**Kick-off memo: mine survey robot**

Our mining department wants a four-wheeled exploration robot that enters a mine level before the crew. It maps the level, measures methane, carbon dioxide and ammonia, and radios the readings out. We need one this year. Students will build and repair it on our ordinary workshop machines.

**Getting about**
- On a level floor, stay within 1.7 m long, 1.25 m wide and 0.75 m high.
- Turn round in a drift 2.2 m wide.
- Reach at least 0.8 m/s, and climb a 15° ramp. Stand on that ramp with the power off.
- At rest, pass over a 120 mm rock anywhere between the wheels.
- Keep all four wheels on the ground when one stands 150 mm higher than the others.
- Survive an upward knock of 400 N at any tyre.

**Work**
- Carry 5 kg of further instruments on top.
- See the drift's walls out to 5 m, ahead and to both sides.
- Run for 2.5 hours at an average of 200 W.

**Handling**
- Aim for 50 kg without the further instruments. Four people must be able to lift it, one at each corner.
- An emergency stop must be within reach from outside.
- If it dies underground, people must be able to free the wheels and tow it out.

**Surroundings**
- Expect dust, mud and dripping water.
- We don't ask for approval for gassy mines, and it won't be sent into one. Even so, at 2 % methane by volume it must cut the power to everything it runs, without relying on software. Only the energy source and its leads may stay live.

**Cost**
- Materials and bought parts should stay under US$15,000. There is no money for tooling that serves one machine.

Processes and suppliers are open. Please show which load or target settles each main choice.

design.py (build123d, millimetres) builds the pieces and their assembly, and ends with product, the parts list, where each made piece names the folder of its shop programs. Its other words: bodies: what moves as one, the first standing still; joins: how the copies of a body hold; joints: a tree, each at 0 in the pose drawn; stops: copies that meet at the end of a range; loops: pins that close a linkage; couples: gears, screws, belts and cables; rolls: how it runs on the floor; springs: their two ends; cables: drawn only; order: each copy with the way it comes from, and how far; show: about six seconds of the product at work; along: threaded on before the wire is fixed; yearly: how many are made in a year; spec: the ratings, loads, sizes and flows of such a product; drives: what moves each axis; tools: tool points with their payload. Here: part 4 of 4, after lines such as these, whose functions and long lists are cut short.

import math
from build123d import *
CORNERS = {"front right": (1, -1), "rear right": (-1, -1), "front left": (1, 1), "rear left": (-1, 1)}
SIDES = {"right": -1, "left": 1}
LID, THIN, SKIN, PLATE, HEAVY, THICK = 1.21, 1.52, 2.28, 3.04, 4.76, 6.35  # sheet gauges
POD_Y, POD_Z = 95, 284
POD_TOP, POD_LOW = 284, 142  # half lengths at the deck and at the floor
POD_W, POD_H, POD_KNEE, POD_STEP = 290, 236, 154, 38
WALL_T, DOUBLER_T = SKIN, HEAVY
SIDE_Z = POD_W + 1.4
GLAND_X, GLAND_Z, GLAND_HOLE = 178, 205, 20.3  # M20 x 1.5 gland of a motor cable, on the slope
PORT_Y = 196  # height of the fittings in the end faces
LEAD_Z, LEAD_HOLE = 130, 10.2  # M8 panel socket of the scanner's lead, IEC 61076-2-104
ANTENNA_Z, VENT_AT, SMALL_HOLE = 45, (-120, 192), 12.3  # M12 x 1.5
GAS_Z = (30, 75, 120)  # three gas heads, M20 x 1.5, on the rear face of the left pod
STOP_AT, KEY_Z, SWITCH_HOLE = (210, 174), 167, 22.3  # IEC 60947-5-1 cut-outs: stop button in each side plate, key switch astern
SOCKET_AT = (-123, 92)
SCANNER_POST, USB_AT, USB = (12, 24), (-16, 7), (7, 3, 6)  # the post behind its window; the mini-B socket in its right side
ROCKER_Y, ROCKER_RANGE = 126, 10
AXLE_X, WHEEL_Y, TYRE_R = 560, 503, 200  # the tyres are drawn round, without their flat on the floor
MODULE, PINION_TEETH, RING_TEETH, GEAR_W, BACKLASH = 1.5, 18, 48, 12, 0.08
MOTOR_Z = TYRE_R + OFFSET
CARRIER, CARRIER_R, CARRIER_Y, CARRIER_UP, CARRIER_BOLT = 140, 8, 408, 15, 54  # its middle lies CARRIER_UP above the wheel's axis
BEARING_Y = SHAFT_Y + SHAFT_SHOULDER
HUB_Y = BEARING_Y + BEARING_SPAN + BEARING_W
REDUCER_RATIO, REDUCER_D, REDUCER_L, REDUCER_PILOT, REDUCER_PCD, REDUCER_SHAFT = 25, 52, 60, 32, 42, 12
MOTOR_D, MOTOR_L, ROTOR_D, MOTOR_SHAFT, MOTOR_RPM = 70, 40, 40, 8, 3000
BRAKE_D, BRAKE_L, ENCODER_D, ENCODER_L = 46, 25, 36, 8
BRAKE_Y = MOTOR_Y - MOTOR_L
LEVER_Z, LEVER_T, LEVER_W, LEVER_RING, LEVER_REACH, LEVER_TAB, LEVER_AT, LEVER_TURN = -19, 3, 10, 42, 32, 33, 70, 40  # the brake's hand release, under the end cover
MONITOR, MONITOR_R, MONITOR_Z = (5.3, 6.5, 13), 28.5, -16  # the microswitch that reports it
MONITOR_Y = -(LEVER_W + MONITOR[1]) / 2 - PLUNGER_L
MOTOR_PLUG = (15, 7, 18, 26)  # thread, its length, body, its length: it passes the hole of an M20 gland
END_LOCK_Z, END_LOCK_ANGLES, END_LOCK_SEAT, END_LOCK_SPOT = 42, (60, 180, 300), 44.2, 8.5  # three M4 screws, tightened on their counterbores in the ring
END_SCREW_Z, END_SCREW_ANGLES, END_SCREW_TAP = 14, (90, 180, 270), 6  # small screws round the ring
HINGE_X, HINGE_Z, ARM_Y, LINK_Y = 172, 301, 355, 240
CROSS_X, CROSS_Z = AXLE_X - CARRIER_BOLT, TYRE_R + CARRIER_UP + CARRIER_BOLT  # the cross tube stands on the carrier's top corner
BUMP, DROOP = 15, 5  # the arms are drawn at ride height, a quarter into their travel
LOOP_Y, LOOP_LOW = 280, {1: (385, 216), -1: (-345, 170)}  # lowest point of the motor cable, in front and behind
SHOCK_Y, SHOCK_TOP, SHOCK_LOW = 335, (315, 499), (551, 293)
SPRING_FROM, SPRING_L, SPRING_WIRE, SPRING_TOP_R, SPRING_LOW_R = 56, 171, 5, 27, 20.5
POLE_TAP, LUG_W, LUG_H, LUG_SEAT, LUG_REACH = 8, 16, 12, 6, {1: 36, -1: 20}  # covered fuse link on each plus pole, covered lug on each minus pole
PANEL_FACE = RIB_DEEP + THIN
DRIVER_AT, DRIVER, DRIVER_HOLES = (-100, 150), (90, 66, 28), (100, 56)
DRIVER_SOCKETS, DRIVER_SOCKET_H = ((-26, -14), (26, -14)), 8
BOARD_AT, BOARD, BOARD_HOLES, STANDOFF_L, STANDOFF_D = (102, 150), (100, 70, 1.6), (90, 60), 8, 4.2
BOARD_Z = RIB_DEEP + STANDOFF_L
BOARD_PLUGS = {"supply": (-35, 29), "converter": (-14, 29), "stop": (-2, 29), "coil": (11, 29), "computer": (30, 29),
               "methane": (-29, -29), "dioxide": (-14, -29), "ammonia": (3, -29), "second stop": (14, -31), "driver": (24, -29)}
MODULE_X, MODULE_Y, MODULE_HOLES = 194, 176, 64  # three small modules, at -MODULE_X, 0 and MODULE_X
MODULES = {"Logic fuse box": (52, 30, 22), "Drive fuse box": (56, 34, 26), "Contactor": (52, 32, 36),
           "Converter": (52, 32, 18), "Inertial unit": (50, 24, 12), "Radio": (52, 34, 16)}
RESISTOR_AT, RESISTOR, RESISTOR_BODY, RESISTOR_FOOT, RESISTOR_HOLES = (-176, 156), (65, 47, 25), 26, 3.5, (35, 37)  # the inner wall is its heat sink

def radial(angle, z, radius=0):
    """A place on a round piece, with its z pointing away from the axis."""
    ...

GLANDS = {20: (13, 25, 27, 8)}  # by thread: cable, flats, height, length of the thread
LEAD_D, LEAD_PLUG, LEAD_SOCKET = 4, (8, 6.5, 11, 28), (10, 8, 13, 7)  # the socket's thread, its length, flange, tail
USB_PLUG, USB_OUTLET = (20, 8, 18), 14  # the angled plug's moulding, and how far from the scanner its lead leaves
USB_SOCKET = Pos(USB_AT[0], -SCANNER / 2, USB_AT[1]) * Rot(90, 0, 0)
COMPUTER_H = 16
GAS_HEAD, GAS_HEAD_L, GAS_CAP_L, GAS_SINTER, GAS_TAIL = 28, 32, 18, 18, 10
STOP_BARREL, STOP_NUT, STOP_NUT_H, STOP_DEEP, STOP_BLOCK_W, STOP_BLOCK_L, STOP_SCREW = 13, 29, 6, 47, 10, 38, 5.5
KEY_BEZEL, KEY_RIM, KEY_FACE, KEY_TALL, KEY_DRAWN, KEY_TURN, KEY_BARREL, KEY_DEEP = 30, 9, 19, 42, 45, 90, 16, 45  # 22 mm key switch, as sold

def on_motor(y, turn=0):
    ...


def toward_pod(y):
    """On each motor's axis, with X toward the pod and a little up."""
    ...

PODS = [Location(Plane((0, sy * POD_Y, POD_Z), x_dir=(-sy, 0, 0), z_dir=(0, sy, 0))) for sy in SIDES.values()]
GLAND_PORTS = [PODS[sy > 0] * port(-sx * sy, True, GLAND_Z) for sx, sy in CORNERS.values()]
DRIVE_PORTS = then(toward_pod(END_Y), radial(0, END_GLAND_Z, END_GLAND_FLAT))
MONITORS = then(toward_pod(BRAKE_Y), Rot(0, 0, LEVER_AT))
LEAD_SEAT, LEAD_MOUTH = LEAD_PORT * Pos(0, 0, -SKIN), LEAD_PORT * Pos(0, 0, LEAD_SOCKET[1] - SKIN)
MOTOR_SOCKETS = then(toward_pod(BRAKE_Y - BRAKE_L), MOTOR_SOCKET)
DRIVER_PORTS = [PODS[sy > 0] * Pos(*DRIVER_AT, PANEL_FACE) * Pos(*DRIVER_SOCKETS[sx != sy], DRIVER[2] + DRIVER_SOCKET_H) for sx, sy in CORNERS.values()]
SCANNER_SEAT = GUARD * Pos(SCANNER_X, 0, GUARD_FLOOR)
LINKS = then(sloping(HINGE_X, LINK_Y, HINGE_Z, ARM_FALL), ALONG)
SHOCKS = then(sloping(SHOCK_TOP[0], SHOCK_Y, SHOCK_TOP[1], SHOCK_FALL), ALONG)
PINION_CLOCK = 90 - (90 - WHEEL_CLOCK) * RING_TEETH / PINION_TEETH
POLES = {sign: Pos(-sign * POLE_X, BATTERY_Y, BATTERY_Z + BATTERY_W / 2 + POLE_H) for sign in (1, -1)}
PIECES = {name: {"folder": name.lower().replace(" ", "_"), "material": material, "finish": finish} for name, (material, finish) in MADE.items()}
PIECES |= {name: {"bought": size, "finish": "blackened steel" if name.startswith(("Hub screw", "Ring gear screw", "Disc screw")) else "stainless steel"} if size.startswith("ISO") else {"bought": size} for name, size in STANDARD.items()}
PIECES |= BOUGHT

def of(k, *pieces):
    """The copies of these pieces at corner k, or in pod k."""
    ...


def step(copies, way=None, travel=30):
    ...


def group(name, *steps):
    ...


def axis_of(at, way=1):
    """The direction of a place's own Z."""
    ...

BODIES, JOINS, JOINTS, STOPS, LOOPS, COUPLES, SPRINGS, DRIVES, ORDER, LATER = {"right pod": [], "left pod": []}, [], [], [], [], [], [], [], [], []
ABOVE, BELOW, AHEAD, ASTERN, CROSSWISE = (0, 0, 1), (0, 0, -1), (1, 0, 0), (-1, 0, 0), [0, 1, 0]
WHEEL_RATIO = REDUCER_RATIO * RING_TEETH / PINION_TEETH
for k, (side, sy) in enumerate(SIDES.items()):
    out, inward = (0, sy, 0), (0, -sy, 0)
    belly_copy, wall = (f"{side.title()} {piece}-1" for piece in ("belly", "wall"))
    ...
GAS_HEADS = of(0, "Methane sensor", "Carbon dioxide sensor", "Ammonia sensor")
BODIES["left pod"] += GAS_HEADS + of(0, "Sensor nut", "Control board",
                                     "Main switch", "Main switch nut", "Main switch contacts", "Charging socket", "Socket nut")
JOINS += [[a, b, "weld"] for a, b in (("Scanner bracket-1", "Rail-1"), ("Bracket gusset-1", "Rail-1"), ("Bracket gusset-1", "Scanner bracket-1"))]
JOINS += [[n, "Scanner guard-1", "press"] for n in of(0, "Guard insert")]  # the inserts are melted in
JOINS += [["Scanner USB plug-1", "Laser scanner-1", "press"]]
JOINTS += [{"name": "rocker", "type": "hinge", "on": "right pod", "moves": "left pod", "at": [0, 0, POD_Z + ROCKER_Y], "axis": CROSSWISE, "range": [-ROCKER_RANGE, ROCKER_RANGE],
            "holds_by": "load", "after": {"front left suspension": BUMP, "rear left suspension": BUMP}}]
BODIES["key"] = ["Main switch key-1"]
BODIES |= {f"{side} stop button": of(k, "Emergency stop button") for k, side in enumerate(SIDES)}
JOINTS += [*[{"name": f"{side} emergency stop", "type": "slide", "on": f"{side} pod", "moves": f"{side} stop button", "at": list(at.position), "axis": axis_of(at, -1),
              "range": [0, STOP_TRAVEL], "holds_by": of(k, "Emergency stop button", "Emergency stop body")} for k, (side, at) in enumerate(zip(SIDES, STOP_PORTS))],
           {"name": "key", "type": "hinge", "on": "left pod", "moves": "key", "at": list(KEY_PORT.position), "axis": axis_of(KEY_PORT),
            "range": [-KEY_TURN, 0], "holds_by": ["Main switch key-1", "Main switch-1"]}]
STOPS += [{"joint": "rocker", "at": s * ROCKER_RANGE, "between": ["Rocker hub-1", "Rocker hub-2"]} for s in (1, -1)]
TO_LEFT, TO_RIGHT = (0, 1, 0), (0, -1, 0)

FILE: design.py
ORDER += [step("@right pod"), step("Rocker axle-1", TO_LEFT, 230), step("Axle shim-1", TO_RIGHT, 300), step("Axle circlip-1", TO_RIGHT, 300), step("Axle set screw, thread lock-1", BELOW, 20),
          step(["Thrust collar-1", "Dog guard-1"], TO_LEFT, 130), step("@left pod", TO_LEFT, 130), step("Axle shim-2", TO_LEFT, 300), step("Axle circlip-2", TO_LEFT, 300),
          step("Cable bush-1", TO_RIGHT, 300), step("Cable bush-2", TO_LEFT, 300)]

for k, (name, (sx, sy)) in enumerate(CORNERS.items()):
    out, inward, pod = (0, sy, 0), (0, -sy, 0), f"{'right' if sy < 0 else 'left'} pod"
    one = {piece: of(k, piece)[0] for piece in PIECES}
    sleeves, bushes, ears, glands = of(k, "Hinge sleeve"), of(k, "Hinge bush"), of(k, "Shock ear"), of(k, "Motor cable gland")
    pins, washers, nuts = of(k, "Shock pin"), of(k, "Shock washer"), of(k, "Shock nut")
    outer_rings, inner_rings = of(k, "Wheel bearing outer ring"), of(k, "Wheel bearing inner ring")
    clips, plugs = of(k, "Bearing circlip"), of(k, "Motor plug")
    BODIES[pod] += [*of(k, "Hinge pin", "Hinge washer", "Hinge nut", "Motor gland nut"), pins[0], washers[0], nuts[0], glands[0], plugs[0]]
    BODIES[f"{name} arm"] = [pins[1], washers[1], nuts[1], glands[1], plugs[1], *of(
        k, "Hinge sleeve", "Hinge bush", "Arm tube", "Link tube", "Link plug", "Cross plug", "Rod end nut", "Rod end", "Rod end ball", "Rod end bolt, thread lock", "Cross tube", "Carrier plug", "Cross stay", "Shock ear",
        "Motor tube", "Carrier plate", "Reducer housing", "Motor stator", "Motor brake", "Brake release switch", "Motor encoder", "Reducer screw, thread lock", "End ring", "End ring screw, thread lock", "End cover", "Cover O-ring", "Cover screw, nylon patch",
        "Reducer mount", "Mount screw, thread lock", "Pinion bearing outer ring", "Heat pad", "Small ring screw, thread lock", "Grease filler screw",
        "Tube O-ring", "Case gasket", "Housing gasket", "Gear case", "Case dowel", "Case bolt, thread lock", "Case nut", "Bearing housing", "Housing screw, thread lock", "Wheel bearing outer ring", "Bearing circlip", "Hub seal")]
    BODIES[f"{name} wheel"] = of(k, "Wheel bearing inner ring", "Bearing spacer", "Wheel shaft", "Gear disc", "Disc screw, thread lock", "Ring gear", "Ring gear screw, thread lock", "Hub key", "Hub", "Hub cap", "Hub screw, thread lock",
                                 "Tyre", "Outer rim half", "Inner rim half", "Tyre valve", "Rim bolt", "Rim nut")
    BODIES[f"{name} pinion"] = of(k, "Reducer output", "Pinion key", "Pinion", "Pinion bearing inner ring", "Pinion circlip")
    BODIES[f"{name} brake lever"] = of(k, "Brake lever")
    BODIES[f"{name} rotor"] = of(k, "Motor rotor")
    BODIES[f"{name} shock rod"] = of(k, "Shock rod", "Shock buffer", "Shock rebound ring", "Shock spring")
    BODIES[f"{name} shock body"] = of(k, "Shock body")

    # TIG welds, in a jig
    JOINS += [[a, b, "weld"] for a, b in [
        (one["Motor tube"], one["Carrier plate"]), (one["Carrier plug"], one["Cross tube"]), (one["Cross plug"], one["Cross tube"]), (one["Carrier plug"], one["Carrier plate"]),
        (one["Cross stay"], one["Cross tube"]), (one["Cross stay"], one["Motor tube"]), *[(ear, one["Motor tube"]) for ear in ears], (one["Arm tube"], one["Cross tube"]),
        (sleeves[0], one["Arm tube"]), (sleeves[1], one["Link tube"]), (one["Link plug"], one["Link tube"])]]
    JOINS += [[a, b, "press"] for a, b in [*[(b, sleeves[j // 2]) for j, b in enumerate(bushes)], *[(d, one["Gear case"]) for d in of(k, "Case dowel")],
                                           (one["Hub seal"], one["Bearing housing"]), *[(r, one["Wheel shaft"]) for r in inner_rings], (one["Pinion bearing inner ring"], one["Pinion"])]]
    JOINS += [[clip, one["Bearing housing"], "snap"] for clip in clips] + [[one["Pinion circlip"], one["Reducer output"], "snap"]]
    JOINS += [[one["Pinion"], one["Reducer output"], "glue"], [one["Heat pad"], one["Motor stator"], "glue"]]  # retaining compound takes the play out of the keyed seat
    JOINS += [[one["Tyre valve"], one["Outer rim half"], "press"]]  # the valve is part of the inner tube, whose air holds it in the rim's hole

    top, low, motor = [sx * SHOCK_TOP[0], sy * SHOCK_Y, SHOCK_TOP[1]], [sx * SHOCK_LOW[0], sy * SHOCK_Y, SHOCK_LOW[1]], [sx * AXLE_X, sy * CARRIER_Y, MOTOR_Z]
    JOINTS += [
        {"name": f"{name} suspension", "type": "hinge", "on": pod, "moves": f"{name} arm", "at": [sx * HINGE_X, sy * ARM_Y, HINGE_Z], "axis": [0, -sx, 0], "range": [-DROOP, BUMP], "after": {"rocker": 0}},
        {"name": f"{name} wheel", "type": "hinge", "on": f"{name} arm", "moves": f"{name} wheel", "at": [sx * AXLE_X, sy * (BEARING_Y + HUB_Y) / 2, TYRE_R], "axis": CROSSWISE},
        {"name": f"{name} pinion", "type": "hinge", "on": f"{name} arm", "moves": f"{name} pinion", "at": motor, "axis": CROSSWISE},
        {"name": f"{name} rotor", "type": "hinge", "on": f"{name} arm", "moves": f"{name} rotor", "at": motor, "axis": CROSSWISE},
        {"name": f"{name} brake release", "type": "hinge", "on": f"{name} arm", "moves": f"{name} brake lever", "at": [sx * AXLE_X, sy * (BRAKE_Y + LEVER_Z), MOTOR_Z], "axis": list(out),
         "range": [0, LEVER_TURN], "holds_by": [one["Brake lever"], one["Motor brake"]]},
        {"name": f"{name} shock eye", "type": "hinge", "on": pod, "moves": f"{name} shock rod", "at": top, "axis": CROSSWISE},
        {"name": f"{name} shock", "type": "slide", "on": f"{name} shock rod", "moves": f"{name} shock body", "at": low, "axis": axis_of(SHOCKS[k])}]
    LOOPS += [{"between": [f"{name} shock body", f"{name} arm"], "at": low, "axis": CROSSWISE}]
    STOPS += [{"joint": f"{name} suspension", "at": -DROOP, "between": [one["Shock rebound ring"], one["Shock body"]]},
              {"joint": f"{name} suspension", "at": BUMP, "between": [one["Shock buffer"], one["Shock body"]]}]
    SPRINGS += [{"copy": one["Shock spring"], "from": [f"{name} shock rod", list((SHOCKS[k] * Pos(0, 0, SPRING_FROM)).position)],
                 "to": [f"{name} shock body", list((SHOCKS[k] * Pos(0, 0, SPRING_FROM + SPRING_L)).position)]}]
    COUPLES += [{"follows": f"{name} pinion", "drive": f"{name} wheel", "ratio": RING_TEETH / PINION_TEETH, "between": [one["Pinion"], one["Ring gear"]]},
                {"follows": f"{name} rotor", "drive": f"{name} pinion", "ratio": REDUCER_RATIO, "between": [one["Motor rotor"], one["Reducer output"]], "unit": True}]
    # 0.55 N m x 66.7 x 0.8 gives 29 N m; the driver's 15 A hold the peak to 18.5 N m at the reducer. A skid turn on concrete takes 26 N m
    DRIVES += [{"joint": f"{name} wheel", "by": [one["Motor stator"], one["Motor rotor"]], "rated": 28, "peak": 48, "speed": round(6 * MOTOR_RPM / WHEEL_RATIO), "brake": True}]

    along, back = axis_of(LINKS[k]), axis_of(LINKS[k], -1)
    ORDER += [
        group(f"{name} cross tube", step(one["Cross tube"]), step(one["Carrier plug"], out), step(one["Cross plug"], inward), step(one["Cross stay"], inward, 60)),
        group(f"{name} link", step(one["Link tube"]), step(sleeves[1], back), step(one["Link plug"], along), step(bushes[2], inward), step(bushes[3], out)),
        group(f"{name} rod end", step(of(k, "Rod end", "Rod end ball")), step(one["Rod end nut"], back)),
        group(f"{name} adjusted link", step(f"@{name} link"), step(f"@{name} rod end", along)),
        group(f"{name} shaft", step(one["Wheel shaft"]), step([outer_rings[0], inner_rings[0]], out, 80), step(one["Bearing spacer"], out, 70),
              step(one["Gear disc"], inward), step(of(k, "Disc screw, thread lock"), inward), step(one["Ring gear"], inward), step(of(k, "Ring gear screw, thread lock"), out)),
        group(f"{name} gear case", step(one["Bearing housing"]), step(clips[0], out, 40), step([outer_rings[1], inner_rings[1]], out),
              step(clips[1], out), step(one["Hub seal"], out), step(one["Housing gasket"], inward, 10), step(one["Gear case"], inward),
              step(of(k, "Housing screw, thread lock", "Case dowel"), inward, 40), step(one["Case gasket"], inward, 10),
              step(f"@{name} shaft", inward, 110), step(one["Hub key"], out), step(one["Hub"], out, 40)),
        group(f"{name} pinion", step(one["Pinion"]), step(of(k, "Pinion bearing outer ring", "Pinion bearing inner ring"), inward, 15)),
        group(f"{name} gear motor", step(of(k, "Reducer housing", "Reducer output", "Motor stator", "Motor rotor", "Motor brake", "Brake lever", "Brake release switch", "Motor encoder")), step(one["Heat pad"], out, 140),
              step(one["Pinion key"], list(Plane(on_motor(0, PINION_CLOCK)[k]).x_dir), 10), step(f"@{name} pinion", out, 35), step(one["Pinion circlip"], out)),
        group(f"{name} end ring", step(one["End ring"]), step(one["Tube O-ring"], out, 15),
              *[step(n, axis_of(toward_pod(0)[k] * radial(a, 0)), 10) for n, a in zip(of(k, "Small ring screw, thread lock"), END_SCREW_ANGLES)]),
        group(f"{name} cover", step(one["End cover"]), step(one["Cover O-ring"], out, 10)),
        group(f"{name} arm", step(one["Carrier plate"]), step(one["Motor tube"], inward), step(f"@{name} cross tube", (sx * (CROSS_X - AXLE_X), 0, CROSS_Z - MOTOR_Z), 60), step(ears, ABOVE), step(one["Arm tube"], back), step(sleeves[0], back),
              step(bushes[0], out), step(bushes[1], inward),
              step(one["Reducer mount"], out, 20), step(of(k, "Mount screw, thread lock"), out, 10), step(f"@{name} gear motor", inward, 180), step(of(k, "Reducer screw, thread lock"), out),
              step(f"@{name} gear case", out), step(of(k, "Case bolt, thread lock"), out, 50), step(of(k, "Case nut"), inward, 15),
              step(one["Grease filler screw"], inward, 15),  # once the case is filled with its grease
              step(f"@{name} end ring", inward, 60), *[step(n, axis_of(toward_pod(0)[k] * radial(a, 0)), 12) for n, a in zip(of(k, "End ring screw, thread lock"), END_LOCK_ANGLES)],
              step(plugs[1], axis_of(DRIVE_PORTS[k]), 70), step(glands[1], axis_of(DRIVE_PORTS[k]), 12), step(f"@{name} cover", inward), step(of(k, "Cover screw, nylon patch"), inward),
              step(f"@{name} adjusted link", inward), step(one["Rod end bolt, thread lock"], inward, 35)),
        group(f"{name} wheel", step(of(k, "Tyre", "Outer rim half", "Inner rim half", "Tyre valve")), step(of(k, "Rim bolt"), out), step(of(k, "Rim nut"), inward)),
        step(glands[0], axis_of(GLAND_PORTS[k]), 12), {"put": [one["Motor gland nut"]], "path": [axis_of(GLAND_PORTS[k], -50), [0, sy * 120, 0]]},
        step(f"@{name} arm", (sx, 0, -0.2), 60),
        *[s for pin, washer, lock, way in zip(of(k, "Hinge pin"), of(k, "Hinge washer"), of(k, "Hinge nut"), (1, -1))
          for s in (step(pin, (0, way * sy, 0), 70), step(washer, (0, -way * sy, 0), 18), step(lock, (0, -way * sy, 0), 16))],
        step(of(k, "Shock rod", "Shock body", "Shock buffer", "Shock rebound ring", "Shock spring"), (sx, 0, 1), 60), step(pins, inward, 45), step(washers, out, 15), step(nuts, out, 15),
        step(f"@{name} wheel", out, 90), step(one["Hub cap"], out), step(of(k, "Hub screw, thread lock"), out)]

ORDER += [
    {"put": ["Scanner lead socket-1"], "path": [[-60, 0, 0], [0, 0, -20], [0, -200, 0]]}, step("Scanner lead nut-1", AHEAD, 12),
    step("Antenna-1", ASTERN, 12), {"put": ["Small gland nut-1"], "path": [[60, 0, 0], [0, 0, -20], [0, -280, 0]]},
    step("Pressure vent-1", TO_LEFT, 15), {"put": ["Small gland nut-2"], "path": [[0, -120, 0], [0, 0, -20], [0, -190, 0]]},
    step("Charging socket-1", TO_RIGHT, 15), step("Socket nut-1", TO_LEFT, 15), {"put": GAS_HEADS, "path": [[-30, 0, 0], [0, -60, 0], [-480, 0, 0]]}, step(of(0, "Main switch", "Main switch key"), ASTERN, 40),
    *[{"put": [n], "path": [[60, 0, 0], [0, 0, -25], [0, 280, 0]]} for n in of(0, "Sensor nut", "Main switch nut", "Main switch contacts")],
    *[group(f"{side} side plate", step(f"Side plate-{k + 1}"), step(of(k, "Emergency stop body", "Emergency stop button"), (0, sy, 0), 20),
            step(of(k, "Emergency stop nut"), (0, -sy, 0), 20), step(of(k, "Emergency stop contacts"), (0, -sy, 0), 20)) for k, (side, sy) in enumerate(SIDES.items())],
    group("scanner", step("Scanner guard-1"), step(of(0, "Guard insert"), BELOW, 12), step(["Laser scanner-1", "Scanner window-1"], AHEAD, 70), step(of(0, "Scanner screw, nylon patch"), BELOW, 60)),
    step("@scanner", ABOVE), *[{"put": [n], "path": [[0, 0, -15], [0, s * 30, 0], [0, 0, 200]]} for n, s in zip(of(0, "Guard screw, nylon patch"), (1, -1))],
    step("Scanner USB plug-1", TO_RIGHT, 10), step("Scanner lead plug-1", AHEAD, 10), *LATER]

# ---------------------------------------------------------------- cables


def stations(d, corners):
    """Points and directions along straights and bends. A corner is (body, point), and the bends have 3.5 diameters' radius."""
    points = [Vector(*p) for _, p in corners]
    ways = [(b - a).normalized() for a, b in zip(points, points[1:])]
    found = [(corners[0][0], points[0], ways[0])]
    for (body, _), point, before, after in zip(corners[1:], points[1:], ways, ways[1:]):
        cut = 3.5 * d * math.tan(math.radians(before.get_angle(after)) / 2)
        found += [(body, point - before * cut, before), (body, point + after * cut, after)]
    found.append((corners[-1][0], points[-1], ways[-1]))
    kept = [s for s, following in zip(found, found[1:]) if s is found[0] or (following[1] - s[1]).dot(s[2]) > 2] + found[-1:]
    return [[body, [round(v, 2) for v in point], [round(v, 4) for v in way]] for body, point, way in kept]


def cable(d, colour, *corners):
    return {"d": d, "finish": f"{colour} rubber", "through": stations(d, [corner for run in corners for corner in run])}


def in_pod(k, *points):
    return [(f"{list(SIDES)[k]} pod", tuple((PODS[k] * Pos(*p)).position)) for p in points]


def off(body, at, *heights):
    """Points on the axis of a port."""
    return [(body, tuple((at * Pos(0, 0, z)).position)) for z in heights]


def drop(terminal, level):
    """Down from that level onto a terminal."""
    return (*terminal[:2], level), terminal


def bridge(k, d, colour, start, end, level):
    return cable(d, colour, in_pod(k, *drop(start, level)[::-1], *drop(end, level)))


def through_axle(d, colour, lane, left, right):
    """From the left pod to the right one; left and right each run from their terminal to the level at which they turn into the axle."""
    x, y = lane[0], ROCKER_Y + lane[1]
    return cable(d, colour, in_pod(1, *left, (x, y, left[-1][2])), in_pod(0, (-x, y, right[-1][2]), *right[::-1]))


def terminal(piece, x, y=0):
    k = {"Contactor": 1, "Converter": 1, "Drive fuse box": 0, "Inertial unit": 0, "Logic fuse box": -1, "Radio": -1}[piece]
    return k * MODULE_X + x, MODULE_Y + y, PANEL_FACE + MODULES[piece][2]


def on_driver(x, y):
    return DRIVER_AT[0] + x, DRIVER_AT[1] + y, PANEL_FACE + DRIVER[2]


def on_board(plug):
    return BOARD_AT[0] + BOARD_PLUGS[plug][0], BOARD_AT[1] + BOARD_PLUGS[plug][1], BOARD_Z + BOARD[2]


def on_computer(x):
    return BOARD_AT[0] + x, BOARD_AT[1], BOARD_Z + COMPUTER_H


def from_pole(sign, level):
    """From a battery's fuse or lug up to a height below the modules, and in to that level."""
    x, y, z = (POLES[sign] * Pos(0, LUG_REACH[sign], LUG_H / 2)).position
    return (x, y, z), (x, 105, z), (x, 105 + z - level, level)


def gas_lead(z, lane, plug, level, colour):
    """From a gas head, round the end of the left panel, to its plug on the board."""
    return cable(3, colour, in_pod(1, (POD_TOP - GAS_TAIL, PORT_Y, z), (lane, PORT_Y, z), (lane, 150, level), *drop(on_board(plug), level)))


def resistor_lead(k):
    return cable(5, "orange", in_pod(k, (*RESISTOR_AT, WALL_T + RESISTOR[2]), (*RESISTOR_AT, 52), (RESISTOR_AT[0], 222, 52), (RESISTOR_AT[0], 222, 150), *drop(on_driver(-32, 22), 150)))


def station(body, at, z, way=1):
    """A point on the axis of a port, and the cable's direction there."""
    return [body, [round(v, 2) for v in (at * Pos(0, 0, z)).position], axis_of(at, way)]


def motor_cable(k):
    name, (sx, sy) = list(CORNERS.items())[k]
    pod, arm, near = f"{'right' if sy < 0 else 'left'} pod", f"{name} arm", sx == sy
    rise, mouth = GLAND_Z - PANEL_FACE - DRIVER[2] - DRIVER_SOCKET_H, GLANDS[20][2] + 1
    inside = cable(GLANDS[20][0], "#74777c", off(pod, DRIVER_PORTS[k], MOTOR_PLUG[3], rise), [] if near else off(pod, GLAND_PORTS[k], -85), off(pod, GLAND_PORTS[k], mouth))
    loop = [arm, [LOOP_LOW[sx][0], sy * LOOP_Y, LOOP_LOW[sx][1]], [sx, -0.15 * sy, 0]]
    return inside | {"through": [*inside["through"], loop, station(arm, DRIVE_PORTS[k], mouth, -1), station(arm, MOTOR_SOCKETS[k], MOTOR_PLUG[3], -1)]}


def release_lead(k):
    """From a brake's release switch into the encoder's case, and so to the motor's socket."""
    start, level = Vector(MONITOR_R, MONITOR_Y), Vector(0, 0, -BRAKE_L - ENCODER_L / 2)
    points = start + (0, 0, MONITOR_Z - MONITOR[2] / 2), start + level, start.normalized() * (ENCODER_D / 2) + level
    return cable(1.5, "black", [(f"{list(CORNERS)[k]} arm", tuple((MONITORS[k] * Pos(p)).position)) for p in points])


def scanner_lead():
    x, y, z = (SCANNER_SEAT * USB_SOCKET * Pos(USB[0] - USB_PLUG[0], 0, USB_OUTLET)).position
    loop = [((342, -228, 505), (0, -0.2, 1)), ((342, -241, 570), (0, -0.1, 1)), ((x, y, z), (1, 0, 0))]
    return {"d": LEAD_D, "finish": "black rubber", "through": [station("right pod", LEAD_MOUTH, LEAD_PLUG[3]), *[["right pod", list(point), list(way)] for point, way in loop]]}


STOP_TERMINAL = (*STOP_AT, SIDE_Z + LID - STOP_DEEP)
# Supply: two 12.8 V 20 Ah blocks in series give 25.6 V, 40 A (6 mm2 leads), each with a fuse on its plus pole. Left plus: the logic fuse box's stud, then the contactor.
#   Right minus: the negative bars of the two fuse boxes. The supply floats; no metal of the pods carries current.
# Drive rail: 25.6 V behind the contactor, 2 x 20 A (2 x 2.5 mm2), one dual driver in each pod, each limited to 18 A from the rail. Each motor takes 9 A rated and 15 A peak;
#   its one cable carries three phases of 1.5 mm2, the brake's pair from the driver's brake output, and the shielded Hall sensor, thermistor, encoder and release switch lines.
#   It comes ready made, with both glands and a plug at each end. The driver lowers the current when a winding passes 120 C.
# Braking: from 28.4 V up, before a battery's protection opens, each driver's chopper switches in its resistor: 170 W at most, 40 W down a slope of 15 degrees.
# Logic rail: 25.6 V, 3 A fuse, key switch, then the control board's self-holding relay: 5 V for the board and the gas heads.
# Work rail: 25.6 V, 1 A, from the logic rail, only while the methane head gives a sound reading under its limit: stop buttons and contactor coil, and the converter:
#   5 V 5 A for the computer, and by its USB ports for scanner, radio and inertial unit.
# Methane: the robot turns back at 1 %. At 2 %, under half of what can burn, a comparator drops the relay: all three rails and every load go dead, and stay so
#   until the key is turned off and on. Only the batteries and their fused leads stay live, with no load on them. Only the gas heads are flameproof: it is not approved for gassy mines.
# Stop: both buttons' break contacts and the board's watchdog switch lie in series in the plus lead of the contactor's coil, whose other end is ground. Both drivers' enable inputs
#   lie across that coil and fall to 0 V with it, so the brakes close even while a rolling motor feeds the drive rail.
# Towing: the lever under each end cover frees a wheel, and the covers go back on for the tow. A lever that is not home opens its release switch, which lies between ground and
#   its driver's interlock input: that driver stays off and reports it, and the robot won't drive. A broken core does the same.
# Serial links: board to left driver, board to computer, computer to right driver. Charging, with the key off: socket, 2 x 1.5 mm2, 10 A fuse in the logic fuse box.
# Apart from the 5 mm battery leads, each cable has all the cores of its link. Inside the pods they are bundled with cable ties; here each runs alone
CABLES = [
    *[motor_cable(k) for k in range(4)],
    *[release_lead(k) for k in range(4)],
    cable(5, "red", in_pod(1, *from_pole(1, 235), *drop(terminal("Logic fuse box", -15, 6), 235))),
    bridge(1, 5, "red", terminal("Logic fuse box", 15, 6), terminal("Contactor", 12, 6), 204),
    bridge(1, 5, "red", terminal("Contactor", -12, 6), terminal("Drive fuse box", 18, 7), 186),
    through_axle(5, "red", (6, 2), from_pole(-1, 235), from_pole(1, 235)),
    through_axle(5, "black", (-6, 2), drop(terminal("Drive fuse box", -6, 7), 186)[::-1], from_pole(-1, 225)),
    through_axle(7, "black", (0, -6), drop(terminal("Drive fuse box", 6, 7), 196)[::-1], drop(on_driver(34, 22), 140)[::-1]),
    bridge(1, 7, "black", terminal("Drive fuse box", -18, 7), on_driver(30, 22), 138),
    bridge(1, 3, "black", terminal("Drive fuse box", -18, -7), terminal("Logic fuse box", 0, -6), 168),
    cable(4, "red", in_pod(1, *drop(terminal("Logic fuse box", 0, 6), KEY_Z)[::-1], (-120, PORT_Y, KEY_Z), (POD_TOP - KEY_DEEP, PORT_Y, KEY_Z))),
    bridge(1, 4, "black", terminal("Logic fuse box", 15, -6), on_board("supply"), 164),
    cable(7, "black", in_pod(1, (*SOCKET_AT, 12), (*SOCKET_AT, 45), (SOCKET_AT[0], 210, 45), (SOCKET_AT[0], 210, 204), *drop(terminal("Logic fuse box", -15, -6), 204))),
    cable(3, "yellow", in_pod(1, *drop(STOP_TERMINAL, 222)[::-1], (150, 222, 222), (BOARD_AT[0], 222, 134), *drop(on_board("stop"), 134))),
    through_axle(3, "yellow", (6, -4), drop(on_board("second stop"), 174)[::-1], (*drop(STOP_TERMINAL, 190)[::-1], (60, 118, 190))),
    bridge(1, 3, "yellow", terminal("Contactor", 0, -6), on_driver(-10, 22), 159),
    through_axle(3, "yellow", (0, 1.5), drop(terminal("Contactor", 12, -6), 184)[::-1], drop(on_driver(-10, 22), 156)[::-1]),
    bridge(1, 3, "yellow", on_board("coil"), terminal("Contactor", -12, -6), 129),
    *[gas_lead(*way) for way in zip(GAS_Z, (258, 251, 244), ("methane", "dioxide", "ammonia"), (122, 117, 112), ("red", "white", "green"))],
    *[resistor_lead(k) for k in range(len(SIDES))],
    bridge(1, 3, "blue", on_board("driver"), on_driver(0, -22), 226),
    through_axle(4, "black", (2.5, 7.5), drop(on_board("converter"), 183)[::-1], drop(terminal("Converter", 12), 174)[::-1]),
    through_axle(4, "blue", (-2.5, 7.5), drop(on_board("computer"), 189)[::-1], drop(on_computer(-32), 130)[::-1]),
    bridge(0, 4, "red", terminal("Converter", -12), on_computer(32), 122),
    bridge(0, 3, "blue", on_computer(-20), on_driver(0, -27), 165),
    bridge(0, 3, "black", on_computer(-8), terminal("Inertial unit", 0), 120),
    bridge(0, 3, "black", on_computer(4), terminal("Radio", 12), 160),
    cable(3, "black", in_pod(0, *drop(terminal("Radio", -12), 115)[::-1], (-230, 214, 115), (-230, 214, ANTENNA_Z + 18), (-250, PORT_Y, ANTENNA_Z), (10 - POD_TOP, PORT_Y, ANTENNA_Z))),
    cable(LEAD_D, "black", in_pod(0, *drop(on_computer(18), LEAD_Z)[::-1], (200, PORT_Y, LEAD_Z)), off("right pod", LEAD_SEAT, -LEAD_SOCKET[3])),
    scanner_lead(),
]

WHEEL_JOINTS = [f"{name} wheel" for name in CORNERS]


def pose(roll, seconds, rocker=0, **lifted):
    return {"move": {"roll": roll, "rocker": rocker, **{f"{name} suspension": lifted.get(name.replace(" ", "_"), 0) for name in CORNERS}}, "seconds": seconds}


product = {
    "name": "Four-wheeled mine exploration robot",
    "yearly": 1,
    "pieces": PIECES,
    "bodies": BODIES,
    "joins": JOINS,
    "joints": JOINTS,
    "stops": STOPS,
    "loops": LOOPS,
    "couples": COUPLES,
    "springs": SPRINGS,
    "drives": DRIVES,
    "rolls": {"along": [1, 0, 0], "wheels": [[joint, f"Tyre-{k + 1}"] for k, joint in enumerate(WHEEL_JOINTS)]},
    "tools": [{"on": f"Deck-{k + 1}", "at": [0, sy * (POD_Y + POD_W / 2), POD_Z + POD_H], "payload_kg": 2.5} for k, sy in enumerate(SIDES.values())],  # instruments
    "cables": CABLES,
    "order": ORDER,
    "show": [
        pose(900, 1.5), pose(1200, 0.6, front_right=BUMP, front_left=BUMP), pose(1500, 0.6), pose(1800, 0.6, rear_right=BUMP, rear_left=BUMP),
        pose(2100, 0.7, rocker=-ROCKER_RANGE, rear_left=BUMP), pose(2300, 0.6, rear_left=BUMP), pose(2400, 0.5), pose(1200, 1.6),
    ],
    "spec": {"grams": 50000, "size": [1520, 1130, 675], "volts": 25.6, "watts": 200, "run_hours": 2.5, "use": "vehicle, outdoor",
             "loads": [{"on": f"Tyre-{k + 1}", "newtons": 400, "way": [0, 0, 1]} for k in range(4)]},
}
